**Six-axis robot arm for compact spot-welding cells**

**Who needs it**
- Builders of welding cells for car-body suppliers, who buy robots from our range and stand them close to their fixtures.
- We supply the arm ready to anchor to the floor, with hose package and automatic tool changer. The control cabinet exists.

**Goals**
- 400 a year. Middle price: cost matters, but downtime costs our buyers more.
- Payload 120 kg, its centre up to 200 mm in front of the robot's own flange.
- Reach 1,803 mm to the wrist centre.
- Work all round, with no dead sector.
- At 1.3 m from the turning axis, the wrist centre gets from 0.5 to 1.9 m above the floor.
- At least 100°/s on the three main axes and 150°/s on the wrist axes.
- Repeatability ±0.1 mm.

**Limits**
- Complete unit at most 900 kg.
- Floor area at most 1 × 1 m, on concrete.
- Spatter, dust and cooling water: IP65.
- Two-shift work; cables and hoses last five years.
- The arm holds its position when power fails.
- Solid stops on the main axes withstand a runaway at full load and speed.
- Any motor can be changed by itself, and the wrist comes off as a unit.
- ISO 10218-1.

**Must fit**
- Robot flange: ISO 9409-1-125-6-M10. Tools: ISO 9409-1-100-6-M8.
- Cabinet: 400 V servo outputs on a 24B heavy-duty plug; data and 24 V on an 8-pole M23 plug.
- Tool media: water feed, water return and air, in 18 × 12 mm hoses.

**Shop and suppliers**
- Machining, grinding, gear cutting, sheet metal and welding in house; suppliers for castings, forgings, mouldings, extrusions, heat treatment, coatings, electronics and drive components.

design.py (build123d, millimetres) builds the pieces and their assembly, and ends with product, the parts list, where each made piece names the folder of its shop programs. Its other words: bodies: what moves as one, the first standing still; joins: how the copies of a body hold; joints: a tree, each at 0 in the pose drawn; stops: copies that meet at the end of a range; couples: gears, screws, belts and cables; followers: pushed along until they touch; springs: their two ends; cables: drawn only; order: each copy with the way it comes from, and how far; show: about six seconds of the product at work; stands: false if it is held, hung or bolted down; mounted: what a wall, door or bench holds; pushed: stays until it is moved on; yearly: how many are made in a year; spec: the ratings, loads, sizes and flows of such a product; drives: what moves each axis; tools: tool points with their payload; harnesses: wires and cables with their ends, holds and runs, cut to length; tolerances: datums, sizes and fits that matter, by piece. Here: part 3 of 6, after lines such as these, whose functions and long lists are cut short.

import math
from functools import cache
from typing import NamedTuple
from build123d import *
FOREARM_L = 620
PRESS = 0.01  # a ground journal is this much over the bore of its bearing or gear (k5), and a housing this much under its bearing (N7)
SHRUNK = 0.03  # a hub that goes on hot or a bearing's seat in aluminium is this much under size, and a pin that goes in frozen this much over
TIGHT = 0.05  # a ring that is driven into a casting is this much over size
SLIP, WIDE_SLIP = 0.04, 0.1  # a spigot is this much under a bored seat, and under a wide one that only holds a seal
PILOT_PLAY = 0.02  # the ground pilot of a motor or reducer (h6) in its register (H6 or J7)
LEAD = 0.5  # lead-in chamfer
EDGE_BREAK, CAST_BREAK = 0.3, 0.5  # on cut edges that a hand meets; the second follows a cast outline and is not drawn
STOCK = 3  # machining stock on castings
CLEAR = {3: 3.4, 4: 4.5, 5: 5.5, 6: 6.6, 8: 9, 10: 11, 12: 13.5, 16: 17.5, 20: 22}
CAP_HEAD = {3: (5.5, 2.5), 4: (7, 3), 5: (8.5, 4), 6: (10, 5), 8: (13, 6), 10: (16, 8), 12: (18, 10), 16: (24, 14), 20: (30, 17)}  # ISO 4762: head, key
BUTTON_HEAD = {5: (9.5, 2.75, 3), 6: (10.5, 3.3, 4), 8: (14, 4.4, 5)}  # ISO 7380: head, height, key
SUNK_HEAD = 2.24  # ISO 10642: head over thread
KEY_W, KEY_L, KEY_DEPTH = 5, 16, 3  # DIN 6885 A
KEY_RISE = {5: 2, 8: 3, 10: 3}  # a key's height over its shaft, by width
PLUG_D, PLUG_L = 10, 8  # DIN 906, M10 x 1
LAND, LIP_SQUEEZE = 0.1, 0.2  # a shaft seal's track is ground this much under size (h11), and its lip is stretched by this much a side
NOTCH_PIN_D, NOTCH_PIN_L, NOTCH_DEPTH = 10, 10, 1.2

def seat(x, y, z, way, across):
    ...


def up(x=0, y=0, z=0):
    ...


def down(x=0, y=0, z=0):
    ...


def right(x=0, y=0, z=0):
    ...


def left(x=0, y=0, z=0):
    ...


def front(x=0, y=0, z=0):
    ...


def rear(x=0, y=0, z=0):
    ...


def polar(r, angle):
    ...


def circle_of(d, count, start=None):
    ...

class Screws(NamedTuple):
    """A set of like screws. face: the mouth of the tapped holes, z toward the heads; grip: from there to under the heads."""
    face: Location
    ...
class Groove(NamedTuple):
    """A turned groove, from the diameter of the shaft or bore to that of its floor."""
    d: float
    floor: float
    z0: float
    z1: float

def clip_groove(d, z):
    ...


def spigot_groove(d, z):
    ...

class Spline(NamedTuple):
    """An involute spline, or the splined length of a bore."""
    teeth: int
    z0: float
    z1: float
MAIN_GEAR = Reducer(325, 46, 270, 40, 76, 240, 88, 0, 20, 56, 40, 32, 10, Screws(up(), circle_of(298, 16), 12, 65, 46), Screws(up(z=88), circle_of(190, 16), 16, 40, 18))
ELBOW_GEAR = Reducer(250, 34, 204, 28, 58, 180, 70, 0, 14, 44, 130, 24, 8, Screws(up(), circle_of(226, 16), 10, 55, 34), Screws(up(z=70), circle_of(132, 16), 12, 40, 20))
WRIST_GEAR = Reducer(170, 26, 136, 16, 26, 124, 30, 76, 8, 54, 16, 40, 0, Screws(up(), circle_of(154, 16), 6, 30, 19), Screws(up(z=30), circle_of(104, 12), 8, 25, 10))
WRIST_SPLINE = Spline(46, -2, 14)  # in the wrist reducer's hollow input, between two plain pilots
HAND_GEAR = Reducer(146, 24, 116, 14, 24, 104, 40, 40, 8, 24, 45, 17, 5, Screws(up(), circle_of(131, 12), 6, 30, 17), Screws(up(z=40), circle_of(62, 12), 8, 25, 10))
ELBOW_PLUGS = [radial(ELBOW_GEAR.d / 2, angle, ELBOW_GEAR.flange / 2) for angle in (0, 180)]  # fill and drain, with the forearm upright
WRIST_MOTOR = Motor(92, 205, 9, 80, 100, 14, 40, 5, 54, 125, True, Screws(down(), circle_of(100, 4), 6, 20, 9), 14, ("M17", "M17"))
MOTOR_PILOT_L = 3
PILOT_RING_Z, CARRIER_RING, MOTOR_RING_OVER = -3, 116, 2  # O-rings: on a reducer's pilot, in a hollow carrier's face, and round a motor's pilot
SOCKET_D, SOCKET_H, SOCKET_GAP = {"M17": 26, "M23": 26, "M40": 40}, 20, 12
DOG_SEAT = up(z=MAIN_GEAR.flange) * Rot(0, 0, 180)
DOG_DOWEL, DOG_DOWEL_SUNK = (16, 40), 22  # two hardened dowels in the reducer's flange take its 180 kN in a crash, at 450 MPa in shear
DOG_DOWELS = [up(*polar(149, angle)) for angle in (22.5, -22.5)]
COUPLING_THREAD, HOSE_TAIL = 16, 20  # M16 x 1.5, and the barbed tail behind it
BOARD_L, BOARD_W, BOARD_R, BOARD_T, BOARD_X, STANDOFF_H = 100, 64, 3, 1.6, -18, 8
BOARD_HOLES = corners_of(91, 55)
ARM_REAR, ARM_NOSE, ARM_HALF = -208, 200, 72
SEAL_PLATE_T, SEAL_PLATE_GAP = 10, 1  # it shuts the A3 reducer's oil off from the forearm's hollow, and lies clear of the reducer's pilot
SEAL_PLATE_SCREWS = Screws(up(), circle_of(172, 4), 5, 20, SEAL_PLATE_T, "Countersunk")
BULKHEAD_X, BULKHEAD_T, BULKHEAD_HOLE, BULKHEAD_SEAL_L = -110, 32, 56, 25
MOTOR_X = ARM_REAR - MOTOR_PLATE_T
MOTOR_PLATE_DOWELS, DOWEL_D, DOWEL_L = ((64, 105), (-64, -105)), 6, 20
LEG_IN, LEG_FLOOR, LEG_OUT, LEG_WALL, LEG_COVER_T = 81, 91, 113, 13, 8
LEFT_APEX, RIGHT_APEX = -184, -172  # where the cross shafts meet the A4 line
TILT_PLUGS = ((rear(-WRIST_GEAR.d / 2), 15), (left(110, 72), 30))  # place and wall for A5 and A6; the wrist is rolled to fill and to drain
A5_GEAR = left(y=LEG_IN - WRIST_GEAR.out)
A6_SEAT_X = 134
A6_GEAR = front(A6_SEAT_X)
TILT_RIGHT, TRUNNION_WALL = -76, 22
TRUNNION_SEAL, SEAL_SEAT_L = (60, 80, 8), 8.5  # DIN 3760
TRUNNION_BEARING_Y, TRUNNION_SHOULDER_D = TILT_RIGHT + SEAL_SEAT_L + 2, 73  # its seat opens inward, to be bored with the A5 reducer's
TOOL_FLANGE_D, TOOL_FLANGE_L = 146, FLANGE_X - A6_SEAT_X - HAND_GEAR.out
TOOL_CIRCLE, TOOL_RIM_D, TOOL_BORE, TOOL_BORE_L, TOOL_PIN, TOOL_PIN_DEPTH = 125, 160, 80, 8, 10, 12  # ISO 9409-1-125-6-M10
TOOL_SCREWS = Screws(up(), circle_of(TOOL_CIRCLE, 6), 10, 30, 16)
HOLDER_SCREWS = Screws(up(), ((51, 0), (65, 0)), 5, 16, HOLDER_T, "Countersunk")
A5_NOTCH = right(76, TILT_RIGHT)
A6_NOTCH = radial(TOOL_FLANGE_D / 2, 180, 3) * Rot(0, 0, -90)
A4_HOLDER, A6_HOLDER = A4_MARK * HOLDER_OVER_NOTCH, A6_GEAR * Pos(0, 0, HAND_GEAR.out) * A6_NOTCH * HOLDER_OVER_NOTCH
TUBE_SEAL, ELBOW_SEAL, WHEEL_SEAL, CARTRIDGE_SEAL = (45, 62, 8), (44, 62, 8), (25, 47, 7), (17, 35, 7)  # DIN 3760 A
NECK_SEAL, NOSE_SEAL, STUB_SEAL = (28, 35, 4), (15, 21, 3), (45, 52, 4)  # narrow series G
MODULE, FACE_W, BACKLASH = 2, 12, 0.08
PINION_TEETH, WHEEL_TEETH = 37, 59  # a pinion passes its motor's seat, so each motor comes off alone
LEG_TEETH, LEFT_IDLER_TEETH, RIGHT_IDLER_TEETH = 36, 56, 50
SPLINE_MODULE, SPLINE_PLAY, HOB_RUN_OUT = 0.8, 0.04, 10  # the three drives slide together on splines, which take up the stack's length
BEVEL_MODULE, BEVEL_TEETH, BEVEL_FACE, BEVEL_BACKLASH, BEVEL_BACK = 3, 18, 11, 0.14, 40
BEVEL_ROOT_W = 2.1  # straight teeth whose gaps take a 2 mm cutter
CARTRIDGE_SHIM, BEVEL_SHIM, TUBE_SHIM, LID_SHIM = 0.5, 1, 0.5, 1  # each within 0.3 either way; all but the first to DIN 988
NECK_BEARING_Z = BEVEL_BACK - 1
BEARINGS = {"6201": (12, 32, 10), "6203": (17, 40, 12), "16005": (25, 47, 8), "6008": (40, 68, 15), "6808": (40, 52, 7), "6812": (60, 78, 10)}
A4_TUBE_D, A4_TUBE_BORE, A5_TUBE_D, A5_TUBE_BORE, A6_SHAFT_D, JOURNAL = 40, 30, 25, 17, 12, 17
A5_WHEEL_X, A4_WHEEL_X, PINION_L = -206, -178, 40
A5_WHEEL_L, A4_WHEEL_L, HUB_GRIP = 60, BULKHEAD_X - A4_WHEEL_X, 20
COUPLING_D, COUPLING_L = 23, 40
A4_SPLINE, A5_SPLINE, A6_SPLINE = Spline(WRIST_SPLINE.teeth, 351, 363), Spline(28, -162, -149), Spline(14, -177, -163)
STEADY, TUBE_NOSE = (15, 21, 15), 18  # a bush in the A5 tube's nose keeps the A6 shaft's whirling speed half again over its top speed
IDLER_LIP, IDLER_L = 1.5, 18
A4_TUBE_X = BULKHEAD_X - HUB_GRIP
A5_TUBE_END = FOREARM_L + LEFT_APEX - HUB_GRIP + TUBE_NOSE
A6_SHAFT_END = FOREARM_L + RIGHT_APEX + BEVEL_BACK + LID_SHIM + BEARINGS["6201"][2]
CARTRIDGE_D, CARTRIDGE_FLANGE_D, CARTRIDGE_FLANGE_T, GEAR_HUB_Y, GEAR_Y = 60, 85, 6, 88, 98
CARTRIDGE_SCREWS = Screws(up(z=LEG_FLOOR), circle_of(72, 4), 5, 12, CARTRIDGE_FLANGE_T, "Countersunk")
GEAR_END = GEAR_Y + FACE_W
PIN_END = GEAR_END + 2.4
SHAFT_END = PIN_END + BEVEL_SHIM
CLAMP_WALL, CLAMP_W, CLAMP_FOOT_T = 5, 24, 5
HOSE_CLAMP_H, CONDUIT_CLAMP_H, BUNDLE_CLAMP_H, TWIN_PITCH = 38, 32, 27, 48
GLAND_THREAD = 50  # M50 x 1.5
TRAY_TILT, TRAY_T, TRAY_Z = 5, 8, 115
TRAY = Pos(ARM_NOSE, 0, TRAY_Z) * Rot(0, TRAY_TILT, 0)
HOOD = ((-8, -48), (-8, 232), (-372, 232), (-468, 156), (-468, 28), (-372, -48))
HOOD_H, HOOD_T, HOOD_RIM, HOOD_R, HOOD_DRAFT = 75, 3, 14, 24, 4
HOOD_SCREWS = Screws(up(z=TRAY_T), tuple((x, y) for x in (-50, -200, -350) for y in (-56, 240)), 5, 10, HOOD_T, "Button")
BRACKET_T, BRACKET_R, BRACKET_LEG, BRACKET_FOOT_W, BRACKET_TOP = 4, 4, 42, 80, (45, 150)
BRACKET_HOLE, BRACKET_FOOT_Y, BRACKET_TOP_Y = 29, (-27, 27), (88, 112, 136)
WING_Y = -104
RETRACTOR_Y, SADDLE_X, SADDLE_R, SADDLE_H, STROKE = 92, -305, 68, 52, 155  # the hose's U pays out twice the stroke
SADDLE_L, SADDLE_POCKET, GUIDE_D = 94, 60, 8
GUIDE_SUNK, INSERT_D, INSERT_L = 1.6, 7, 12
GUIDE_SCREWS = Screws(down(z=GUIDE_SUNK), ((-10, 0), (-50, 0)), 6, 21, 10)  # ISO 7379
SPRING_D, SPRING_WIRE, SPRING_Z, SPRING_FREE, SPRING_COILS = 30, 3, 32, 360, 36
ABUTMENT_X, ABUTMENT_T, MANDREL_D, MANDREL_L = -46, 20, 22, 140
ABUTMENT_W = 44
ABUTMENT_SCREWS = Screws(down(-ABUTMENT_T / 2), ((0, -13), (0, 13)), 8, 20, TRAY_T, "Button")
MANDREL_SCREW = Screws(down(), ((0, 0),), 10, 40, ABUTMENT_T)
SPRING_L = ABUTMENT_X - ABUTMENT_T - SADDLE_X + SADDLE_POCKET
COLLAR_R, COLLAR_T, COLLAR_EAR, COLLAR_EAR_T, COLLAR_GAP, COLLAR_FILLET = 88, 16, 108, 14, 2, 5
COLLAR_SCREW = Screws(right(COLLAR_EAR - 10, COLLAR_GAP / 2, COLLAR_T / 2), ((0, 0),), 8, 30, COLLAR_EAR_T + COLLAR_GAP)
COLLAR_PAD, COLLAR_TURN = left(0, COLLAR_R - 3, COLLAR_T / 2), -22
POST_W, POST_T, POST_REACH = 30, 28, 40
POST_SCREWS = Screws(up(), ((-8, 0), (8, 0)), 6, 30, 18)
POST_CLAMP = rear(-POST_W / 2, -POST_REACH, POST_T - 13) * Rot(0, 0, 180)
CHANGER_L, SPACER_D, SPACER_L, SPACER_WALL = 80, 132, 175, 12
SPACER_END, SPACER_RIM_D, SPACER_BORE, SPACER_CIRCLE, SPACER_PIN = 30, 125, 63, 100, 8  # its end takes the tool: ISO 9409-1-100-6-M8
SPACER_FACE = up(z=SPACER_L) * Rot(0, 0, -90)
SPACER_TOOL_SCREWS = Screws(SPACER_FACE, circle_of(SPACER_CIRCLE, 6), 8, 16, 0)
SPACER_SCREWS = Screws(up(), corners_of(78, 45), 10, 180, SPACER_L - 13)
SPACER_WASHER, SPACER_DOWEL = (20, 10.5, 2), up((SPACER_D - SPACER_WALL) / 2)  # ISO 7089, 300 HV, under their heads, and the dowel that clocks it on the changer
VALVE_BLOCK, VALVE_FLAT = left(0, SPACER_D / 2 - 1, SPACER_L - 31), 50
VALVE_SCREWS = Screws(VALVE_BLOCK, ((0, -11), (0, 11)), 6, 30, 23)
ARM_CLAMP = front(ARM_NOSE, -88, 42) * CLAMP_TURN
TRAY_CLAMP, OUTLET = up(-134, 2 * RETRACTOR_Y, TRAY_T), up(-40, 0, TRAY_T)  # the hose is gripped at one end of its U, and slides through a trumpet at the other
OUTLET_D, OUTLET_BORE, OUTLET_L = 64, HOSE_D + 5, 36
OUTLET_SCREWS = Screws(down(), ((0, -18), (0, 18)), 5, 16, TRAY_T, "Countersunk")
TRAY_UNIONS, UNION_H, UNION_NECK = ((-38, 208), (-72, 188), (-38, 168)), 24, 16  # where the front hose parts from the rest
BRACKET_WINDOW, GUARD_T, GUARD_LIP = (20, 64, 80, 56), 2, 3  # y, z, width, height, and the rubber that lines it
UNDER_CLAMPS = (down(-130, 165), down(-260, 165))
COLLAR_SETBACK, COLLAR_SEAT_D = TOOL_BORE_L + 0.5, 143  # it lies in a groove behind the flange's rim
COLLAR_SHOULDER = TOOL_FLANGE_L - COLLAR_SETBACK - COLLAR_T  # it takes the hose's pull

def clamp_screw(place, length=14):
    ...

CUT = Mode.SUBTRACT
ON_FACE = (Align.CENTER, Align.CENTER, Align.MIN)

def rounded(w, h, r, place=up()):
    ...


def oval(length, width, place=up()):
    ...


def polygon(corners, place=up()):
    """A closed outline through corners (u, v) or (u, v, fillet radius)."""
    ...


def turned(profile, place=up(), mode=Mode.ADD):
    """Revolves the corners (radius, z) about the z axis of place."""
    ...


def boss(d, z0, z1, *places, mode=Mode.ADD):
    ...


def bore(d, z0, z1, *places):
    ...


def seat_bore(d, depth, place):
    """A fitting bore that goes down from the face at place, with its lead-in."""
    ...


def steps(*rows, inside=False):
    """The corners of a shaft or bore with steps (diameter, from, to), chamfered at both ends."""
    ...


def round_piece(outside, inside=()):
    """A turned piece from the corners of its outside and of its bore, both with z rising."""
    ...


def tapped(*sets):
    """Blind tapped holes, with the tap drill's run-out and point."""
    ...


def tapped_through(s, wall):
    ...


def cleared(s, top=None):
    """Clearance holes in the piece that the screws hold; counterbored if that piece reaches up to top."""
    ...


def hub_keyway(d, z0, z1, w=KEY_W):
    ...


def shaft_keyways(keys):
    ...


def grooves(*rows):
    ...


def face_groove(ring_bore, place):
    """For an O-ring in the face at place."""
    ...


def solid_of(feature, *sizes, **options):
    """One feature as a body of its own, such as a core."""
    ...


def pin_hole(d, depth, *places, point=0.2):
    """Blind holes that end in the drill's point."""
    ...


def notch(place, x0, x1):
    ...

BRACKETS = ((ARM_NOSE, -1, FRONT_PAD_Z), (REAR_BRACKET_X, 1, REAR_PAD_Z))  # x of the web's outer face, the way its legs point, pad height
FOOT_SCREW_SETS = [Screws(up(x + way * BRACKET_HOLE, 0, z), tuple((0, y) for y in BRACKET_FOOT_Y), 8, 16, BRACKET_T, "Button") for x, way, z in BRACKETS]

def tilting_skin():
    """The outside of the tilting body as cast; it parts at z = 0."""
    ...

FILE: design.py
@cache
def tilting_core():
    """The bevel chamber, with its ways out to both sides and to the A6 reducer."""
    pilot = WRIST_GEAR.pilot / 2 - STOCK
    with BuildPart() as core:
        turned([(0, TILT_RIGHT - 40), (33, TILT_RIGHT - 38), (33, TILT_RIGHT + TRUNNION_WALL), (53, TILT_RIGHT + TRUNNION_WALL), (72, -26, 30), (72, 18), (pilot, 26), (pilot, 90), (0, 93)], left() * Rot(0, 0, 180))
        turned([(0, 40), (CARTRIDGE_D / 2 - STOCK, 40), (CARTRIDGE_D / 2 - STOCK, LEG_FLOOR + STOCK), (43, LEG_FLOOR + STOCK), (43, A6_SEAT_X - 13),
                (HAND_GEAR.pilot / 2 - STOCK, A6_SEAT_X - 13), (HAND_GEAR.pilot / 2 - STOCK, A6_SEAT_X + 40), (0, A6_SEAT_X + 43)], front())
    return core.part


def make_tilting_body():
    od = BEARINGS["6812"][1]
    with BuildPart() as body:
        add(tilting_skin())
        add(tilting_core(), mode=CUT)
        bore(WRIST_GEAR.d + 6, 0, 30, A5_GEAR)
        bore(300, 0, 10, A6_GEAR, right(y=TILT_RIGHT))
        seat_bore(WRIST_GEAR.pilot, WRIST_GEAR.pilot_l + 1, A5_GEAR)
        seat_bore(HAND_GEAR.pilot, HAND_GEAR.pilot_l + 2, A6_GEAR)
        bore(CARTRIDGE_FLANGE_D + 6, LEG_FLOOR, A6_SEAT_X, front())
        seat_bore(CARTRIDGE_D, 36, front(LEG_FLOOR))
        seat_bore(TRUNNION_SEAL[1], SEAL_SEAT_L, right(y=TILT_RIGHT))
        bore(TRUNNION_SHOULDER_D, 0, TRUNNION_WALL, left(y=TILT_RIGHT))
        seat_bore(od - PRESS, TILT_RIGHT + TRUNNION_WALL - TRUNNION_BEARING_Y, left(y=TILT_RIGHT + TRUNNION_WALL))
        for place, wall in TILT_PLUGS:
            bore(PLUG_D, -wall - 1, 3, place)
        pin_hole(NOTCH_PIN_D, NOTCH_PIN_L, A5_NOTCH)
        tapped(WRIST_GEAR.case_screws.at(A5_GEAR), HAND_GEAR.case_screws.at(A6_GEAR), CARTRIDGE_SCREWS.at(front()), HOLDER_SCREWS.at(A6_HOLDER))
    return body.part


TOOL_RIM_Z = TOOL_FLANGE_L - TOOL_BORE_L
TOOL_FLANGE = ([*steps((HAND_GEAR.recess - SLIP, -4, 0))[:2], ((HAND_GEAR.recess - SLIP) / 2, 0), *steps((TOOL_FLANGE_D, 0, TOOL_RIM_Z), (TOOL_RIM_D - SLIP, TOOL_RIM_Z, TOOL_FLANGE_L))],
               [(TOOL_BORE / 2 - 1, HAND_GEAR.carrier_screws.grip), *steps((TOOL_BORE - 2, 0, TOOL_RIM_Z), (TOOL_BORE, TOOL_RIM_Z, TOOL_FLANGE_L), inside=True)[2:]])
COLLAR_GROOVE = Groove(TOOL_FLANGE_D, COLLAR_SEAT_D, COLLAR_SHOULDER, TOOL_RIM_Z)


def make_tool_flange():
    face, (outside, inside) = up(z=TOOL_FLANGE_L), TOOL_FLANGE
    with BuildPart() as flange:
        round_piece(outside, [(0, outside[0][1]), (0, inside[0][1]), *inside])
        grooves(COLLAR_GROOVE)
        notch(A6_NOTCH, -COLLAR_SHOULDER, 5)
        cleared(HAND_GEAR.carrier_screws._replace(face=up()))
        tapped(TOOL_SCREWS.at(face))
        bore(TOOL_PIN, -TOOL_PIN_DEPTH, 0, face * Pos(TOOL_CIRCLE / 2, 0))
    return flange.part


# ---------------------------------------------------------------- Gears and shafts of the wrist
PRESSURE = math.radians(20)


def involute(r, pitch_r):
    """How far an involute has turned at radius r, from where it crosses the pitch circle, in radians."""
    a = math.acos(min(1, pitch_r * math.cos(PRESSURE) / r))
    return math.tan(a) - a - math.tan(PRESSURE) + PRESSURE


def spur_outline(teeth, module=MODULE, backlash=BACKLASH, addendum=1):
    pitch_r = module * teeth / 2
    root, tip = pitch_r - 1.25 * module, pitch_r + addendum * module
    foot = max(root, pitch_r * math.cos(PRESSURE))

    def flank(k, side, r):
        return polar(r, 360 * k / teeth + side * math.degrees((math.pi * module / 2 - backlash) / 2 / pitch_r - involute(r, pitch_r)))

    with BuildSketch(mode=Mode.PRIVATE) as outline:
        with BuildLine(mode=Mode.PRIVATE) as tooth:
            for side in (-1, 1):
                ThreePointArc(*[flank(0, side, r) for r in (foot, pitch_r, tip)])
                if foot > root:
                    Line(flank(0, side, root), flank(0, side, foot))
            RadiusArc(flank(0, 1, tip), flank(0, -1, tip), tip)
            RadiusArc(flank(1, -1, root), flank(0, 1, root), root)
        make_face([e.rotate(Axis.Z, 360 * k / teeth) for k in range(teeth) for e in tooth.edges()])
    return outline.sketch


def spline_tip(s):
    return round(SPLINE_MODULE * (s.teeth + 2), 1), s.z0, s.z1


def spline_neck(s):
    """The diameter that the hob runs out over."""
    return math.floor(SPLINE_MODULE * (s.teeth - 2.5))


def spline_bore(s):
    """The hole that the broach follows."""
    return round(2 * SPLINE_MODULE * (s.teeth - 1)) / 2, s.z0, s.z1


def broached_outline(s):
    return spur_outline(s.teeth, SPLINE_MODULE, -SPLINE_PLAY, 1.15)


def hub_spline(s):
    extrude(Pos(0, 0, s.z0) * broached_outline(s), s.z1 - s.z0, (0, 0, 1), mode=CUT)


def shaft_spline(s):
    gaps = Face(Wire.make_circle(spline_tip(s)[0] / 2 + 1)) - spur_outline(s.teeth, SPLINE_MODULE, SPLINE_PLAY)
    extrude(Pos(0, 0, s.z0) * gaps, s.z1 - s.z0, (0, 0, 1), mode=CUT)


class Spur(NamedTuple):
    """A spur gear with its teeth from z = 0 to FACE_W; hub and bore as steps (diameter, from, to)."""
    teeth: int
    hub: tuple
    bore: tuple
    keyed: bool = True
    grooves: tuple = ()
    threads: tuple = ()
    splines: tuple = ()


NEST_L = BEARINGS["6808"][2]
NEST_Z = A4_WHEEL_X - A5_WHEEL_X
IDLER_SEAT = BEARINGS["6203"][1]
IDLER = dict(hub=((52, FACE_W, IDLER_L),), bore=((35, 0, IDLER_LIP), (IDLER_SEAT - PRESS, IDLER_LIP, IDLER_L)), keyed=False, grooves=(clip_groove(IDLER_SEAT, IDLER_LIP + BEARINGS["6203"][2]),))
# A pinion slides onto its keyed shaft. A screw in the shaft's centre thread (DIN 332 D) clamps it against the shoulder, so that no force passes the motor's bearings.
PINION_END, END_WASHER_D, END_WASHER_T = WRIST_MOTOR.shoulder + PINION_L, 22, 3.5
PINION_SCREW = Screws(up(z=WRIST_MOTOR.shaft_l), ((0, 0),), 5, 25, PINION_END + END_WASHER_T - WRIST_MOTOR.shaft_l, "Countersunk")

MOTOR_PINION = Spur(PINION_TEETH, ((30, FACE_W, PINION_L),), ((WRIST_MOTOR.shaft, 0, PINION_L),))
NEST, WHEEL_SEAL_Z = (BEARINGS["6808"][1] - PRESS, 0, NEST_L), A4_WHEEL_L - HUB_GRIP - 1
A4_WHEEL = Spur(WHEEL_TEETH, ((56, FACE_W, A4_WHEEL_L - 6), (49, A4_WHEEL_L - 6, A4_WHEEL_L)), (NEST, (WHEEL_SEAL[1], NEST_L, WHEEL_SEAL_Z), (A4_TUBE_D - SHRUNK, WHEEL_SEAL_Z, A4_WHEEL_L)))
A5_HUB_SPLINE = Spline(A5_SPLINE.teeth, COUPLING_L + 3, A5_WHEEL_L)
A5_WHEEL = Spur(WHEEL_TEETH, ((62, FACE_W, 20), (44, 20, NEST_Z), (BEARINGS["6808"][0] + PRESS, NEST_Z, NEST_Z + NEST_L), (38, NEST_Z + NEST_L, A5_WHEEL_L)),
                (NEST, (48, NEST_L, NEST_L + 2), (COUPLING_D + 3, NEST_L + 2, A5_HUB_SPLINE.z0), spline_bore(A5_HUB_SPLINE)), keyed=False, splines=(A5_HUB_SPLINE,))
GEAR_PULLER = Screws(down(), circle_of(48, 2), 5, FACE_W, 0)  # a leg gear hides its cartridge's screws, and is drawn off by these threads
LEG_GEAR = Spur(LEG_TEETH, ((29, FACE_W, GEAR_END - GEAR_HUB_Y - 1.5), (25, GEAR_END - GEAR_HUB_Y - 1.5, GEAR_END - GEAR_HUB_Y)), ((JOURNAL, 0, GEAR_END - GEAR_HUB_Y),), threads=(GEAR_PULLER,))
LEFT_IDLER = Spur(LEFT_IDLER_TEETH, **IDLER)
RIGHT_IDLER = Spur(RIGHT_IDLER_TEETH, **IDLER)


def spur_gear(spur):
    with BuildPart() as gear:
        extrude(spur_outline(spur.teeth), FACE_W, (0, 0, 1))
        if spur.hub:
            round_piece([(spur.hub[0][0] / 2, FACE_W), *steps(*spur.hub)[2:]])
        turned([(0, 0), *steps(*spur.bore, inside=True), (0, spur.bore[-1][2])], mode=CUT)
        if spur.keyed:
            hub_keyway(spur.bore[-1][0], 0, spur.bore[-1][2])
        for s in spur.splines:
            hub_spline(s)
        grooves(*spur.grooves)
        for s in spur.threads:
            tapped_through(s, s.length)
    return gear.part


def make_motor_pinion():
    return spur_gear(MOTOR_PINION)


def make_a4_wheel():
    return spur_gear(A4_WHEEL)


def make_a5_wheel():
    return spur_gear(A5_WHEEL)


def make_leg_gear():
    return spur_gear(LEG_GEAR)


def make_left_idler():
    return spur_gear(LEFT_IDLER)


def make_right_idler():
    return spur_gear(RIGHT_IDLER)


# Mitre gears: the apex of the pitch cone is the origin, and the gear's back lies toward +z.
HALF = math.sqrt(0.5)
CONE_L = BEVEL_MODULE * BEVEL_TEETH / 2 / HALF
BEVEL_FRONT = BEVEL_BACK - HUB_GRIP
BEVEL_ENDS = (CONE_L - BEVEL_FACE - 3, CONE_L + 1)


def cone_point(along, height):
    return HALF * (along + height), HALF * (along - height)


def bevel_gap(along):
    """One flank of a tooth gap at this distance from the apex, from root to tip: (half width, height over the pitch cone)."""
    module = BEVEL_MODULE * along / CONE_L
    flank = []
    for height in (-1.25, -0.7, 0.15, 1.1):
        r = along + height * module
        angle = (math.pi * module + BEVEL_BACKLASH) / 4 / along + involute(r, along)
        flank.append((max(r * math.sin(angle), BEVEL_ROOT_W / 2), r * math.cos(angle) - along))
    return flank


def bevel_section(along):
    r, z = cone_point(along, 0)
    return seat(r, 0, z, (-1, 0, -1), (0, 1, 0))


def bevel_blank(hub):
    tip_r, tip_z = cone_point(CONE_L, BEVEL_MODULE)
    heel = cone_point(CONE_L, -7)
    return [(tip_r * BEVEL_FRONT / tip_z, BEVEL_FRONT), (tip_r, tip_z), heel, (hub / 2, heel[1])]


def bevel_teeth():
    sections = []
    for along in BEVEL_ENDS:
        root, *flank = bevel_gap(along)
        with BuildSketch(bevel_section(along), mode=Mode.PRIVATE) as section:
            with BuildLine():
                for side in (-1, 1):
                    ThreePointArc(*[(side * x, y) for x, y in flank])
                Polyline(flank[0], root, (-root[0], root[1]), (-flank[0][0], flank[0][1]))
                Line(flank[-1], (-flank[-1][0], flank[-1][1]))
            make_face()
        sections.append(section.sketch)
    gap = solid_of(loft, sections, ruled=True)
    with PolarLocations(0, BEVEL_TEETH, 180 / BEVEL_TEETH):
        add(gap, mode=CUT)


TUBE_BEVEL = ([*bevel_blank(38), (19, NECK_BEARING_Z - TUBE_SHIM)], steps((A5_TUBE_D, BEVEL_FRONT, NECK_BEARING_Z - TUBE_SHIM), inside=True))
SHAFT_BEVEL = ([*bevel_blank(28), (14, BEVEL_BACK)], steps((A6_SHAFT_D, BEVEL_FRONT, BEVEL_BACK), inside=True))
BEVEL_JOURNAL = (JOURNAL + PRESS, BEVEL_BACK, SHAFT_END)
BEVEL_SHAFT = ([*bevel_blank(24), (12, BEVEL_JOURNAL[1]), (BEVEL_JOURNAL[0] / 2, BEVEL_JOURNAL[1]), *steps(BEVEL_JOURNAL)[2:]], [])
LEG_KEY, LEG_CLIP = (JOURNAL, (GEAR_HUB_Y + GEAR_END) / 2), clip_groove(JOURNAL, GEAR_END + BEVEL_SHIM)


def bevel_wheel(outside, inside):
    with BuildPart() as gear:
        round_piece(outside, inside)
        bevel_teeth()
        hub_keyway(2 * inside[1][0], BEVEL_FRONT, BEVEL_BACK)
    return gear.part


def make_a5_bevel_gear():
    return bevel_wheel(*TUBE_BEVEL)


def make_a6_bevel_gear():
    return bevel_wheel(*SHAFT_BEVEL)


def make_bevel_shaft():
    with BuildPart() as shaft:
        round_piece(*BEVEL_SHAFT)
        bevel_teeth()
        shaft_keyways([LEG_KEY])
        grooves(LEG_CLIP)
    return shaft.part


class Shaft(NamedTuple):
    """Steps (diameter, from, to), the bore of a tube, keys (diameter, middle), grooves, a seat (diameter, length) in the far end, splines, and threads to pull it out by."""
    steps: tuple
    bore: int = 0
    keys: tuple = ()
    grooves: tuple = ()
    seat: tuple = ()
    splines: tuple = ()
    pullers: tuple = ()


A5_BEVEL_X, A6_BEVEL_X = FOREARM_L + LEFT_APEX - BEVEL_FRONT, FOREARM_L + RIGHT_APEX + BEVEL_FRONT
A5_SHOULDER_X = FOREARM_L + LEFT_APEX - NECK_BEARING_Z - BEARINGS["16005"][2]
A4_LAND, A5_LAND, A6_LAND = TUBE_SEAL[0], NECK_SEAL[0], NOSE_SEAL[0]  # as drawn; a gap between two steps is a cone that leads a seal's lip on
A4_TUBE = Shaft(((A4_TUBE_D + PRESS, A4_TUBE_X, BULKHEAD_X + 15), (A4_LAND - LAND, BULKHEAD_X + 15, BULKHEAD_X + 35), (A4_LAND, BULKHEAD_X + 35, ARM_NOSE), (A4_LAND - LAND, ARM_NOSE, ARM_NOSE + 30),
                 (A4_LAND, ARM_NOSE + 30, A4_SPLINE.z0 - 30), (A4_TUBE_D - SLIP, A4_SPLINE.z0 - 23, A4_SPLINE.z0 - HOB_RUN_OUT), (spline_neck(A4_SPLINE), A4_SPLINE.z0 - 5, A4_SPLINE.z0), spline_tip(A4_SPLINE)),
                A4_TUBE_BORE, ((A4_TUBE_D, A4_TUBE_X + 10),), splines=(A4_SPLINE,))
A5_TUBE = Shaft((spline_tip(A5_SPLINE), (spline_neck(A5_SPLINE), A5_SPLINE.z1, A5_SPLINE.z1 + 4), (WHEEL_SEAL[0] - LAND, A5_SPLINE.z1 + HOB_RUN_OUT, A4_TUBE_X + 4), (A5_LAND, A4_TUBE_X + 10, A5_BEVEL_X - 45),
                 (A5_LAND - LAND, A5_BEVEL_X - 45, A5_SHOULDER_X), (A5_TUBE_D + 1.5 * PRESS, A5_SHOULDER_X, A5_TUBE_END)),
                A5_TUBE_BORE, ((A5_TUBE_D, A5_BEVEL_X - 9.5),), (clip_groove(A5_TUBE_D, A5_BEVEL_X + TUBE_SHIM),), (STEADY[1], STEADY[2] + NOSE_SEAL[2]), (A5_SPLINE,))
A6_SHAFT = Shaft((spline_tip(A6_SPLINE), (spline_neck(A6_SPLINE), A6_SPLINE.z1, A6_SPLINE.z1 + 4), (A6_LAND, A6_SPLINE.z1 + HOB_RUN_OUT, A5_BEVEL_X - 4), (A6_LAND - 0.05, A5_BEVEL_X - 4, A6_BEVEL_X),
                  (A6_SHAFT_D + PRESS, A6_BEVEL_X, A6_SHAFT_END)), 0, ((A6_SHAFT_D, A6_BEVEL_X + 10),), splines=(A6_SPLINE,))
STUB_SPLINE = Spline(WRIST_SPLINE.teeth, LEG_IN - 32, LEG_IN - 23)
A5_STUB = Shaft((spline_tip(STUB_SPLINE), (spline_neck(STUB_SPLINE), STUB_SPLINE.z1, STUB_SPLINE.z1 + 5), (WRIST_GEAR.bore + SHRUNK, STUB_SPLINE.z1 + HOB_RUN_OUT, LEG_IN - 2),
                 (STUB_SEAL[0] - LAND, LEG_IN - 2, GEAR_HUB_Y), (JOURNAL + PRESS, GEAR_HUB_Y, SHAFT_END)), 0, (LEG_KEY,), (LEG_CLIP,), splines=(STUB_SPLINE,),
                pullers=(Screws(up(z=SHAFT_END), ((0, 0),), 6, 10, 0),))
IDLER_PIN = Shaft(((JOURNAL + SHRUNK, LEG_IN + 1, LEG_FLOOR), (24, LEG_FLOOR, GEAR_Y - IDLER_LIP), (JOURNAL - PRESS, GEAR_Y - IDLER_LIP, PIN_END)), grooves=(clip_groove(JOURNAL, GEAR_END - IDLER_LIP),))  # g6 in the standing inner ring
RING_Y0, RING_Y1, RING_SEAL_Y = LEG_IN - 5, LEG_FLOOR - 1, LEG_IN - 1
CENTRING_RING = (steps((WRIST_GEAR.recess + SHRUNK, RING_Y0, RING_Y1)), steps((WRIST_GEAR.input_d + 3, RING_Y0, RING_SEAL_Y), (STUB_SEAL[1], RING_SEAL_Y, RING_Y1), inside=True))
RING_PULLER = Screws(up(z=RING_Y1), circle_of(66, 3), 5, 6, 0)  # a bridge on the fork draws the ring out by these threads
END_FLOAT = A5_WHEEL_X - ARM_REAR  # a wave spring takes it up behind the A5 wheel's floating bearing
THRUST_RING = Shaft(((WRIST_MOTOR.pilot + TIGHT, MOTOR_X + MOTOR_PILOT_L, ARM_REAR), (BEARINGS["6808"][0] - SLIP / 2, ARM_REAR, A5_WHEEL_X + NEST_L)), 30)
SEAL_PLATE = (steps((ELBOW_GEAR.pilot - WIDE_SLIP, 0, SEAL_PLATE_T)), steps((50, 0, 2), (ELBOW_SEAL[1], 2, SEAL_PLATE_T), inside=True))
SEAL_PLATE_GROOVE = spigot_groove(ELBOW_GEAR.pilot, SEAL_PLATE_T / 2)
SLEEVE_SPLINE = Spline(A6_SPLINE.teeth, WRIST_MOTOR.shaft_l - WRIST_MOTOR.shoulder + 2, COUPLING_L)
COUPLING = (steps((COUPLING_D, 0, COUPLING_L)), steps((WRIST_MOTOR.shaft, 0, SLEEVE_SPLINE.z0), spline_bore(SLEEVE_SPLINE), inside=True))
COUPLING_WALL = (COUPLING_D - WRIST_MOTOR.shaft) / 2
COUPLING_SCREW = Screws(rear(-COUPLING_D / 2, 0, SLEEVE_SPLINE.z0 / 2), ((0, 0),), 4, 5, 5 - COUPLING_WALL, "Set")  # it keeps the sleeve on the motor's shoulder; the key drives


def shaft_profile(shaft):
    z0, z1 = shaft.steps[0][1], shaft.steps[-1][2]
    rows = [(shaft.bore, z0, z1 - shaft.seat[1]), (shaft.seat[0], z1 - shaft.seat[1], z1)] if shaft.seat else [(shaft.bore, z0, z1)]
    return steps(*shaft.steps), steps(*rows, inside=True) if shaft.bore else []


def stepped_shaft(sizes):
    with BuildPart() as shaft:
        round_piece(*shaft_profile(sizes))
        shaft_keyways(sizes.keys)
        grooves(*sizes.grooves)
        for s in sizes.splines:
            shaft_spline(s)
        tapped(*sizes.pullers)
    return shaft.part


def make_a4_tube():
    return stepped_shaft(A4_TUBE)


def make_a5_tube():
    return stepped_shaft(A5_TUBE)


def make_a6_shaft():
    return stepped_shaft(A6_SHAFT)


def make_a5_stub_shaft():
    return stepped_shaft(A5_STUB)


def make_idler_pin():
    return stepped_shaft(IDLER_PIN)


def make_centring_ring():
    with BuildPart() as centring:
        round_piece(*CENTRING_RING)
        tapped(RING_PULLER)
    return centring.part


def make_thrust_ring():
    return stepped_shaft(THRUST_RING)


def make_seal_plate():
    with BuildPart() as plate:
        round_piece(*SEAL_PLATE)
        grooves(SEAL_PLATE_GROOVE)
        cleared(SEAL_PLATE_SCREWS)
    return plate.part


def make_coupling_sleeve():
    with BuildPart() as sleeve:
        round_piece(*COUPLING)
        hub_spline(SLEEVE_SPLINE)
        hub_keyway(WRIST_MOTOR.shaft, 0, COUPLING_L)
        tapped_through(COUPLING_SCREW, COUPLING_WALL + 1)
    return sleeve.part


CARTRIDGE_TOP = LEG_FLOOR + CARTRIDGE_FLANGE_T
CARTRIDGE_GROOVE = spigot_groove(CARTRIDGE_D, LEG_FLOOR - 4)
CARTRIDGE_BEARINGS = (BEVEL_BACK, GEAR_HUB_Y - BEARINGS["6203"][2])
CARTRIDGE_WEB = (62, 66)  # a seal is pressed against it from each side
CARTRIDGE = (((CARTRIDGE_D - SLIP / 2, BEVEL_BACK, LEG_FLOOR + CARTRIDGE_SHIM), (CARTRIDGE_FLANGE_D, LEG_FLOOR + CARTRIDGE_SHIM, CARTRIDGE_TOP)),
             ((40, BEVEL_BACK, BEVEL_BACK + 12), (CARTRIDGE_SEAL[1], BEVEL_BACK + 12, CARTRIDGE_WEB[0]), (30, *CARTRIDGE_WEB),
              (CARTRIDGE_SEAL[1], CARTRIDGE_WEB[1], CARTRIDGE_BEARINGS[1]), (40, CARTRIDGE_BEARINGS[1], CARTRIDGE_TOP)))  # H7 for the standing outer rings


def make_bearing_cartridge():
    with BuildPart() as cartridge:
        round_piece(steps(*CARTRIDGE[0]), steps(*CARTRIDGE[1], inside=True))
        grooves(CARTRIDGE_GROOVE)
        cleared(CARTRIDGE_SCREWS)
    return cartridge.part


def shim_outline():
    with BuildSketch(mode=Mode.PRIVATE) as outline:
        Circle(CARTRIDGE_FLANGE_D / 2)
        Circle(CARTRIDGE_D / 2 + LEAD, mode=CUT)
        with Locations(*CARTRIDGE_SCREWS.points):
            Circle(CLEAR[CARTRIDGE_SCREWS.m] / 2, mode=CUT)
    return outline.sketch


def make_cartridge_shim():
    with BuildPart() as shim:
        extrude(shim_outline(), CARTRIDGE_SHIM)
    return shim.part


# ---------------------------------------------------------------- Hose package
def tray_x(x):
    return (x - ARM_NOSE) / math.cos(math.radians(TRAY_TILT))


def tray_z(x):
    return TRAY_Z + (ARM_NOSE - x) * math.tan(math.radians(TRAY_TILT))


TRAY_SCREW_SETS = [Screws(down(tray_x(x) + way * BRACKET_HOLE), tuple((0, -y) for y in BRACKET_TOP_Y), 5, 10, BRACKET_T, "Button") for x, way, _ in BRACKETS]
ABUTMENT = up(ABUTMENT_X, RETRACTOR_Y, TRAY_T)
SADDLE = up(SADDLE_X, RETRACTOR_Y, TRAY_T)
SPRING_SEAT = rear(-ABUTMENT_T, 0, SPRING_Z)


def bracket_web(k):
    """The left and the right edge of a bracket's web, from foot to top, as corners (y, z)."""
    x, _, z = BRACKETS[k]
    low, high, half = z + 15, tray_z(x) - 15, BRACKET_FOOT_W / 2
    wing = [(WING_Y, low), (WING_Y, low + 30)] if k == 0 else []
    return [(half, low), (BRACKET_TOP[1], high)], [(-half, low), *wing, (-half, high), (BRACKET_TOP[0], high)]


def tray_bracket(k):
    x, way, z = BRACKETS[k]
    t, r = BRACKET_T, BRACKET_R
    tip = TRAY * Pos(tray_x(x) + way * BRACKET_LEG, 0)
    over, under = tip.position, (tip * Pos(0, 0, -t)).position
    inner = tray_z(x + way * t) - t / math.cos(math.radians(TRAY_TILT))
    left_edge, right_edge = bracket_web(k)
    with BuildPart() as bracket:
        extrude(polygon([(x + way * BRACKET_LEG, z), (x, z, r + t), (x, tray_z(x), r + t), (over.X, over.Z), (under.X, under.Z),
                         (x + way * t, inner, r), (x + way * t, z + t, r), (x + way * BRACKET_LEG, z + t)], right()), 200, both=True)
        extrude(polygon([(BRACKET_FOOT_W / 2, z - 1), *left_edge, (BRACKET_TOP[1], 200), (BRACKET_TOP[0], 200), *right_edge[::-1], (-BRACKET_FOOT_W / 2, z - 1)], front(x)), 60, both=True, mode=Mode.INTERSECT)
        cleared(FOOT_SCREW_SETS[k])
        cleared(TRAY_SCREW_SETS[k].at(TRAY))
        if k == 0:
            bore(CLEAR[8], -t - 1, 1, ARM_CLAMP)
            extrude(rounded(*BRACKET_WINDOW[2:], 20, front(x, *BRACKET_WINDOW[:2])), -t, mode=CUT)
    return bracket.part


def make_front_bracket():
    return tray_bracket(0)


def make_rear_bracket():
    return tray_bracket(1)


def hood_outline(grow=0, z=0):
    with BuildSketch(Plane.XY.offset(z), mode=Mode.PRIVATE) as outline:
        add(polygon([(x, y, HOOD_R) for x, y in HOOD]))
        if grow:
            offset(amount=grow)
    return outline.sketch


def tray_blank():
    """The tray's outline, with the slot that guides the saddle."""
    (first, _), (last, _) = GUIDE_SCREWS.points
    x0, x1, y0, y1 = HOOD[3][0] - HOOD_RIM, HOOD[0][0] + HOOD_RIM, HOOD[0][1] - HOOD_RIM, HOOD[1][1] + HOOD_RIM
    with BuildSketch(mode=Mode.PRIVATE) as blank:
        add(polygon([(x1, y0, 12), (x1, y1, 12), (HOOD[2][0] - 5, y1, 30), (x0, HOOD[3][1] + 7, 30), (x0, y0, 12)]))
        add(oval(first - last + STROKE + GUIDE_D, GUIDE_D + 0.6, up(SADDLE_X + (first + last + STROKE) / 2, RETRACTOR_Y)), mode=CUT)
    return blank.sketch


def make_box_tray():
    with BuildPart() as tray:
        extrude(tray_blank(), TRAY_T)
        chamfer([edge for face in tray.faces().filter_by(Axis.Z) for edge in face.outer_wire().edges()], EDGE_BREAK)
        cleared(ABUTMENT_SCREWS.at(ABUTMENT))
        cleared(OUTLET_SCREWS.at(OUTLET))
        for s in (HOOD_SCREWS, *TRAY_SCREW_SETS, *map(clamp_screw, (TRAY_CLAMP, *UNDER_CLAMPS))):
            tapped_through(s, TRAY_T)
        bore(COUPLING_THREAD + 0.5, 0, TRAY_T, *[up(*p) for p in TRAY_UNIONS])
    return tray.part


def hood_form(wall, floor, rim=HOOD_RIM):
    """The hood's outside on a flat plate, or its inside if wall is given."""
    with BuildPart() as form:
        extrude(hood_outline(-wall, -1), HOOD_H - wall + 1, taper=HOOD_DRAFT)
        fillet(form.edges().group_by(Axis.Z)[-1], 9 - wall)
        extrude(hood_outline(rim + 2 * wall, HOOD_T - wall), -floor)
    return form.part


HOOD_NOTCH = (OUTLET_BORE + 4, front(HOOD[0][0], OUTLET.position.Y, 0))


def make_box_hood():
    width, place = HOOD_NOTCH
    with BuildPart() as hood:
        add(hood_form(0, HOOD_T))
        add(hood_form(HOOD_T, HOOD_T), mode=CUT)
        extrude(oval(2 * HOSE_CLAMP_H + width, width, place * Rot(0, 0, 90)), 20, both=True, mode=CUT)
        cleared(HOOD_SCREWS._replace(face=up()))
    return hood.part


def saddle_outline():
    with BuildSketch(mode=Mode.PRIVATE) as outline:
        with BuildLine():
            straight = SADDLE_R - SADDLE_L
            Polyline((straight, -SADDLE_R), (0, -SADDLE_R), (0, SADDLE_R), (straight, SADDLE_R))
            ThreePointArc((straight, SADDLE_R), (-SADDLE_L, 0), (straight, -SADDLE_R))
        make_face()
    return outline.sketch


def make_hose_saddle():
    with BuildPart() as saddle:
        extrude(saddle_outline(), SADDLE_H)
        bore(SPRING_D + 2, -SADDLE_POCKET, 0, front(z=SPRING_Z))
        bore(GUIDE_D, 0, GUIDE_SUNK, *GUIDE_SCREWS.places())
        bore(INSERT_D, -INSERT_L - 0.5, 0, *GUIDE_SCREWS.places())
    return saddle.part


def make_spring_abutment():
    with BuildPart() as block:
        Box(ABUTMENT_T, ABUTMENT_W, SADDLE_H, align=(Align.MAX, Align.CENTER, Align.MIN))
        cleared(MANDREL_SCREW.at(SPRING_SEAT))
        tapped(ABUTMENT_SCREWS)
    return block.part


MANDREL = [(MANDREL_D / 2 - LEAD, 0), (MANDREL_D / 2, LEAD), (MANDREL_D / 2, MANDREL_L - 8), (MANDREL_D / 2 - 3, MANDREL_L)]


def make_spring_mandrel():
    with BuildPart() as mandrel:
        round_piece(MANDREL)
        tapped(MANDREL_SCREW)
    return mandrel.part


def make_return_spring():
    with BuildPart() as spring:
        boss(SPRING_D, 0, SPRING_L)
        bore(SPRING_D - 2 * SPRING_WIRE, 0, SPRING_L)
    return spring.part


def collar_outline():
    with BuildSketch(mode=Mode.PRIVATE) as outline:
        Circle(COLLAR_R)
        Rectangle(2 * COLLAR_EAR, 2 * COLLAR_EAR_T + COLLAR_GAP)
        fillet(outline.vertices().filter_by(lambda v: 80 < abs(v.X) < COLLAR_R), COLLAR_FILLET)
        Circle(COLLAR_SEAT_D / 2 - TIGHT / 2, mode=CUT)
        with Locations((0, COLLAR_GAP / 2)):
            Rectangle(3 * COLLAR_EAR, COLLAR_PAD.position.Y - COLLAR_GAP / 2, align=(Align.CENTER, Align.MIN), mode=Mode.INTERSECT)
    return outline.sketch


def make_holder_collar():
    """One half of the collar that carries the hose on the tool flange."""
    with BuildPart() as collar:
        extrude(collar_outline(), COLLAR_T)
        tapped_through(COLLAR_SCREW, COLLAR_EAR_T + 1)
        cleared(COLLAR_SCREW.at(Rot(0, 0, 180)))
        tapped_through(POST_SCREWS.at(COLLAR_PAD), 16)
    return collar.part


POST_CLAMP_SCREW = clamp_screw(POST_CLAMP, 20)


def post_outline():
    return rounded(POST_W, POST_REACH + (CLAMP_W + COLLAR_T) / 2 + 3, 3, up(0, (COLLAR_T / 2 - POST_REACH - CLAMP_W / 2 - 3) / 2))


def make_clamp_post():
    with BuildPart() as post:
        extrude(post_outline(), POST_T)
        cleared(POST_SCREWS, POST_T)
        tapped(POST_CLAMP_SCREW)
    return post.part


SPACER_ROOM, WASHER_SEAT_Z = SPACER_D - 2 * SPACER_WALL, SPACER_SCREWS.grip - SPACER_WASHER[2]
TOOL_SPACER = steps((SPACER_D, 0, SPACER_L - TOOL_BORE_L), (SPACER_RIM_D - SLIP, SPACER_L - TOOL_BORE_L, SPACER_L))
DOWEL_SLOT, DOWEL_SLOT_DEPTH = SPACER_DOWEL * down() * SlotOverall(DOWEL_D + 1, DOWEL_D), DOWEL_L / 2 + 1  # radial: the pilot centres, the dowel only clocks


def make_tool_spacer():
    with BuildPart() as spacer:
        round_piece(TOOL_SPACER)
        seat_bore(SPACER_ROOM, SPACER_L - SPACER_END, down())
        seat_bore(SPACER_BORE, TOOL_BORE_L, SPACER_FACE)
        cleared(SPACER_SCREWS)
        bore(SPACER_WASHER[0] + 1, WASHER_SEAT_Z, SPACER_L, *SPACER_SCREWS.places())
        extrude(DOWEL_SLOT, DOWEL_SLOT_DEPTH, (0, 0, 1), mode=CUT)
        tapped(SPACER_TOOL_SCREWS, VALVE_SCREWS)
        bore(SPACER_PIN, -TOOL_PIN_DEPTH, 0, SPACER_FACE * Pos(SPACER_CIRCLE / 2, 0))
        extrude(rounded(VALVE_FLAT, VALVE_FLAT, 11, VALVE_BLOCK), 2, mode=CUT)
    return spacer.part


def make_resolver_board():
    with BuildPart() as board:
        extrude(rounded(BOARD_L, BOARD_W, BOARD_R), BOARD_T)
        bore(3.2, 0, BOARD_T, *[up(*p) for p in BOARD_HOLES])
    return board.part


# ---------------------------------------------------------------- Bought parts
def ring(d, hole, z0, z1):
    with BuildPart() as part:
        boss(d, z0, z1)
        bore(hole, z0, z1)
    return part.part


def hexagon(flats, z0, z1, mode=Mode.ADD):
    extrude(polygon(circle_of(flats / math.cos(math.pi / 6), 6), up(z=z0)), z1 - z0, mode=mode)


def screw(kind, m, length):
    shank = [(0, -length), (m / 2 - 0.5, -length), (m / 2, 0.5 - length)]
    with BuildPart() as part:
        if kind == "Cap":
            d, key = CAP_HEAD[m]
            turned([*shank, (m / 2, 0), (d / 2, 0), (d / 2, 0.9 * m), (d / 2 - 0.1 * m, m), (0, m)])
            hexagon(key, 0.45 * m, m, CUT)
        elif kind == "Set":
            turned([*shank, (m / 2, 0), (0, 0)])
            hexagon(m / 2, -m / 2, 0, CUT)
        elif kind == "Button":
            d, h, key = BUTTON_HEAD[m]
            turned([*shank, (m / 2, 0), (d / 2, 0), (d / 2, 0.2 * h), (0.36 * d, h, h / 2), (0, h)])
            hexagon(key, 0.35 * h, h, CUT)
        else:
            turned([*shank, (m / 2, (1 - SUNK_HEAD) * m / 2), (SUNK_HEAD * m / 2, 0), (0, 0)])
            hexagon(BUTTON_HEAD[m][2], -0.4 * m, 0, CUT)
    return part.part


def reducer_bearing_places(g):
    return 3 - g.pilot_l, g.nose - 1.6 * g.bearing - 2


def reducer_bearing(g, play=0):
    """One of the two angular-contact bearings that carry the joint."""
    return ring(g.carrier + 0.8 * g.bearing, g.carrier - 0.8 * g.bearing - 2 * play, -play, g.bearing + play)


def reducer_seal(g):
    r, h = g.carrier / 2 + 0.03, 0.6 * g.bearing
    with BuildPart() as seal:
        turned([(r, g.nose - h), (r + h / 4, g.nose - h), (r + h / 2, g.nose - h / 3), (r + 0.7 * h, g.nose - h), (r + h, g.nose - h), (r + h, g.nose), (r + h / 4, g.nose),
                (g.carrier / 2 - LIP_SQUEEZE, g.nose - 0.7 * h)])
    return seal.part


def reducer_case(g):
    with BuildPart() as case:
        round_piece(steps((g.pilot - PILOT_PLAY, -g.pilot_l, 0), (g.d, 0, g.flange), *[(g.pilot, g.flange, g.nose)] * (g.nose > g.flange)))
        bore(g.carrier + 1, -g.pilot_l, g.nose)
        for z in reducer_bearing_places(g):
            bore(g.carrier + 0.8 * g.bearing, z, z + g.bearing)
        bore(g.carrier + 0.06 + 1.2 * g.bearing, g.nose - 0.6 * g.bearing, g.nose)
        grooves(spigot_groove(g.pilot, PILOT_RING_Z))
        cleared(g.case_screws, g.flange if g.case_screws.grip < g.flange else None)
        if g is MAIN_GEAR:
            bore(DOG_DOWEL[0] - PRESS, -DOG_DOWEL_SUNK, 0, *[DOG_SEAT * place for place in DOG_DOWELS])
        if g is ELBOW_GEAR:
            bore(PLUG_D, (g.carrier - g.d) / 2, 0, *ELBOW_PLUGS)
    return case.part


def reducer_input_end(g):
    return g.out - 2 if g is WRIST_GEAR else g.out - 22


def reducer_carrier(g):
    with BuildPart() as carrier:
        round_piece(steps((g.carrier - PILOT_PLAY, 1 - g.pilot_l, g.out)))
        for z in reducer_bearing_places(g):
            add(Pos(0, 0, z) * reducer_bearing(g, 0.02), mode=CUT)
        bore(g.input_d + SLIP, -g.pilot_l, reducer_input_end(g) + 2)
        bore(g.input_d + 7, -8.03, -1.97)
        if g.recess:
            seat_bore(g.recess, 5, up(z=g.out))
        else:
            bore(PLUG_D, 0, g.out)
        if g is WRIST_GEAR:
            face_groove(CARRIER_RING, up(z=g.out))
        tapped(g.carrier_screws)
    return carrier.part


def reducer_input(g):
    depth = reducer_input_end(g) if g is WRIST_GEAR else 44 - g.input_from
    with BuildPart() as shaft:
        boss(g.input_d, -g.input_from, reducer_input_end(g))
        boss(g.input_d + 6, -8, -2)
        seat_bore(g.bore, depth + g.input_from, down(z=-g.input_from))
        if g.key:
            hub_keyway(g.bore, -g.input_from, depth, g.key)
        else:
            boss(g.input_d, *WRIST_SPLINE[1:])
            bore(*spline_bore(WRIST_SPLINE))
            hub_spline(WRIST_SPLINE)
    return shaft.part


def motor_stations(m):
    """Where the stack, the brake and the resolver end, going back from the flange."""
    stack = -m.flange - 14 - m.stack
    return stack, stack - 32, stack - 52


def motor_socket(m, k):
    """The mouth of the power (0) or the resolver socket (1); z is the way out."""
    d = SOCKET_D[m.plugs[k]]
    y, z = (1 - 2 * k) * (d + SOCKET_GAP) / 2, 36 - m.length
    return up((m.side + d) / 2 + 5, y, z + 24) if m.angled else front(m.side / 2 + SOCKET_H, y, z + 40)

def motor_housing(m):
    """Housing with the wound stator, the bearing shields, the end cap and two sockets."""
    stack, brake, resolver = motor_stations(m)
    notch = m.circle - CAP_HEAD[m.screws.m][0] - 3
    with BuildPart() as housing:
        with BuildSketch():
            Rectangle(m.side, m.side)
            Circle(0.63 * m.side, mode=Mode.INTERSECT)
        extrude(amount=-m.flange)
        for z0, z1, less in ((-m.flange, stack, 0), (stack, stack - 2, 3), (stack - 2, 18 - m.length, 0), (18 - m.length, -m.length, 6)):
            with BuildSketch(Plane.XY.offset(z0)) as section:
                Rectangle(m.side - less, m.side - less)
                Rectangle(1.16 * m.side - less, 1.16 * m.side - less, rotation=45, mode=Mode.INTERSECT)
                fillet(section.vertices(), m.side / 12)
                with PolarLocations(notch / 2 + 20, 4, 45):
                    SlotOverall(40, m.circle - notch, mode=CUT)
            extrude(amount=z1 - z0)
        turned([(0, -m.length), (0.36 * m.side, -m.length), (0.33 * m.side, -m.length - 4), (0, -m.length - 4)])
        boss(m.pilot - PILOT_PLAY, 0, MOTOR_PILOT_L)
        for k, plug in enumerate(m.plugs):
            mouth = motor_socket(m, k)
            boss(SOCKET_D[plug], -36 if m.angled else -SOCKET_H - 1, 0, mouth)
            if m.angled:
                boss(22, -SOCKET_D[plug] / 2 - 7, 0, mouth * front(z=-23))
        bore(m.shaft + 6 + SLIP, resolver - 2, MOTOR_PILOT_L)
        bore(m.rotor + 1.5, stack - 0.03, stack + m.stack + 0.03)
        bore(m.rotor + 10, brake, stack - 10)
        bore(m.shaft + 26, resolver, brake - 4)
        face_groove(m.pilot + MOTOR_RING_OVER, up())
        cleared(m.screws)
    return housing.part


def motor_rotor(m):
    stack, _, resolver = motor_stations(m)
    with BuildPart() as rotor:
        round_piece(steps((m.shaft + 6, resolver, stack), (m.rotor, stack, stack + m.stack), (m.shaft + 6, stack + m.stack, m.shoulder), (m.shaft - SLIP / 2, m.shoulder, m.shaft_l)))
        extrude(oval(m.shaft_l - 19, m.key, seat(0, 0, m.shaft_l / 2 + 7.5, (1, 0, 0), (0, 0, 1))), m.shaft / 2 + KEY_RISE[m.key])
        if m is WRIST_MOTOR:
            tapped(PINION_SCREW)
    return rotor.part


def end_washer():
    with BuildPart() as washer:
        round_piece(steps((END_WASHER_D, 0, END_WASHER_T)))
        cleared(PINION_SCREW.at(up(z=-PINION_END)))
    return washer.part


def motor_brake(m):
    stack, brake, _ = motor_stations(m)
    return ring(m.rotor + 10, m.shaft + 7, brake, stack - 10)


def motor_resolver(m):
    _, brake, resolver = motor_stations(m)
    return ring(m.shaft + 26, m.shaft + 7, resolver, brake - 4)


def bearing_ring(size, outer):
    d, od, w = BEARINGS[size]
    r, ball = d / 2 + 0.16 * (od - d), 0.05 * (od - d)
    with BuildPart() as part:
        if outer:
            turned([(od / 2 - 0.3, 0), (od / 2, 0.3), (od / 2, w - 0.3), (od / 2 - 0.3, w), (od / 2 - 3 * ball, w), (od / 2 - 3 * ball, w - 0.4), (r + 0.02, w - 0.4), (r + 0.02, 0.7 * w - 0.02),
                    (r - ball + 0.02, w / 2), (r + 0.02, 0.3 * w + 0.02), (r + 0.02, 0.4), (od / 2 - 3 * ball, 0.4), (od / 2 - 3 * ball, 0)])
        else:
            turned([*steps((d, 0, w), inside=True), (r, w), (r, 0.7 * w), (r - ball, w / 2), (r, 0.3 * w), (r, 0)])
    return part.part


def parallel_key():
    with BuildPart() as key:
        extrude(oval(KEY_L, KEY_W), KEY_W)
    return key.part


def dowel(d, length):
    with BuildPart() as pin:
        round_piece(steps((d, 0, length)))
    return pin.part


def hose_clamp(*rings):
    """A hinged clamp on a foot with one screw; each ring is (bore, height of its middle) and lies about x."""
    with BuildPart() as clamp:
        Box(CLAMP_W, 26, rings[-1][1], align=ON_FACE)
        for d, h in rings:
            boss(d + 2 * CLAMP_WALL, -CLAMP_W / 2, CLAMP_W / 2, front(z=h))
        for d, h in rings:
            turned([(0, -CLAMP_W / 2), (d / 2 + 2, -CLAMP_W / 2), (d / 2, 5 - CLAMP_W / 2), (d / 2, CLAMP_W / 2 - 5), (d / 2 + 2, CLAMP_W / 2), (0, CLAMP_W / 2)], front(z=h), CUT)
        cleared(clamp_screw(up()), 150)
    return clamp.part


def conduit_gland(d):
    r, inside = GLAND_THREAD / 2, d / 2
    with BuildPart() as gland:
        hexagon(54, 0, 8)
        round_piece([(r, -12), (r, 19), (r - 1, 20)])
        turned([(0, -12), (inside + 2, -12), (inside, -6), (inside, 16), (inside + 1.5, 20), (0, 20)], mode=CUT)
    return gland.part


def outlet_trumpet():
    r, half = OUTLET_BORE / 2, OUTLET_L / 2
    with BuildPart() as trumpet:
        Box(OUTLET_L, 48, HOSE_CLAMP_H, align=ON_FACE)
        boss(OUTLET_D, -half, half, front(z=HOSE_CLAMP_H))
        turned([(0, -half), (r + 4, -half), (r, 9 - half, 16), (r, half - 9, 16), (r + 4, half), (0, half)], front(z=HOSE_CLAMP_H), CUT)
        tapped(OUTLET_SCREWS)
    return trumpet.part


def edge_guard():
    w, h = BRACKET_WINDOW[2:]
    with BuildPart() as guard:
        extrude(rounded(w, h, 20), BRACKET_T)
        for z in (-GUARD_T, BRACKET_T):
            extrude(rounded(w + 2 * GUARD_LIP, h + 2 * GUARD_LIP, 20 + GUARD_LIP, up(z=z)), GUARD_T)
        extrude(rounded(w - 2 * GUARD_T, h - 2 * GUARD_T, 20 - GUARD_T), 2 * BRACKET_T, both=True, mode=CUT)
    return guard.part
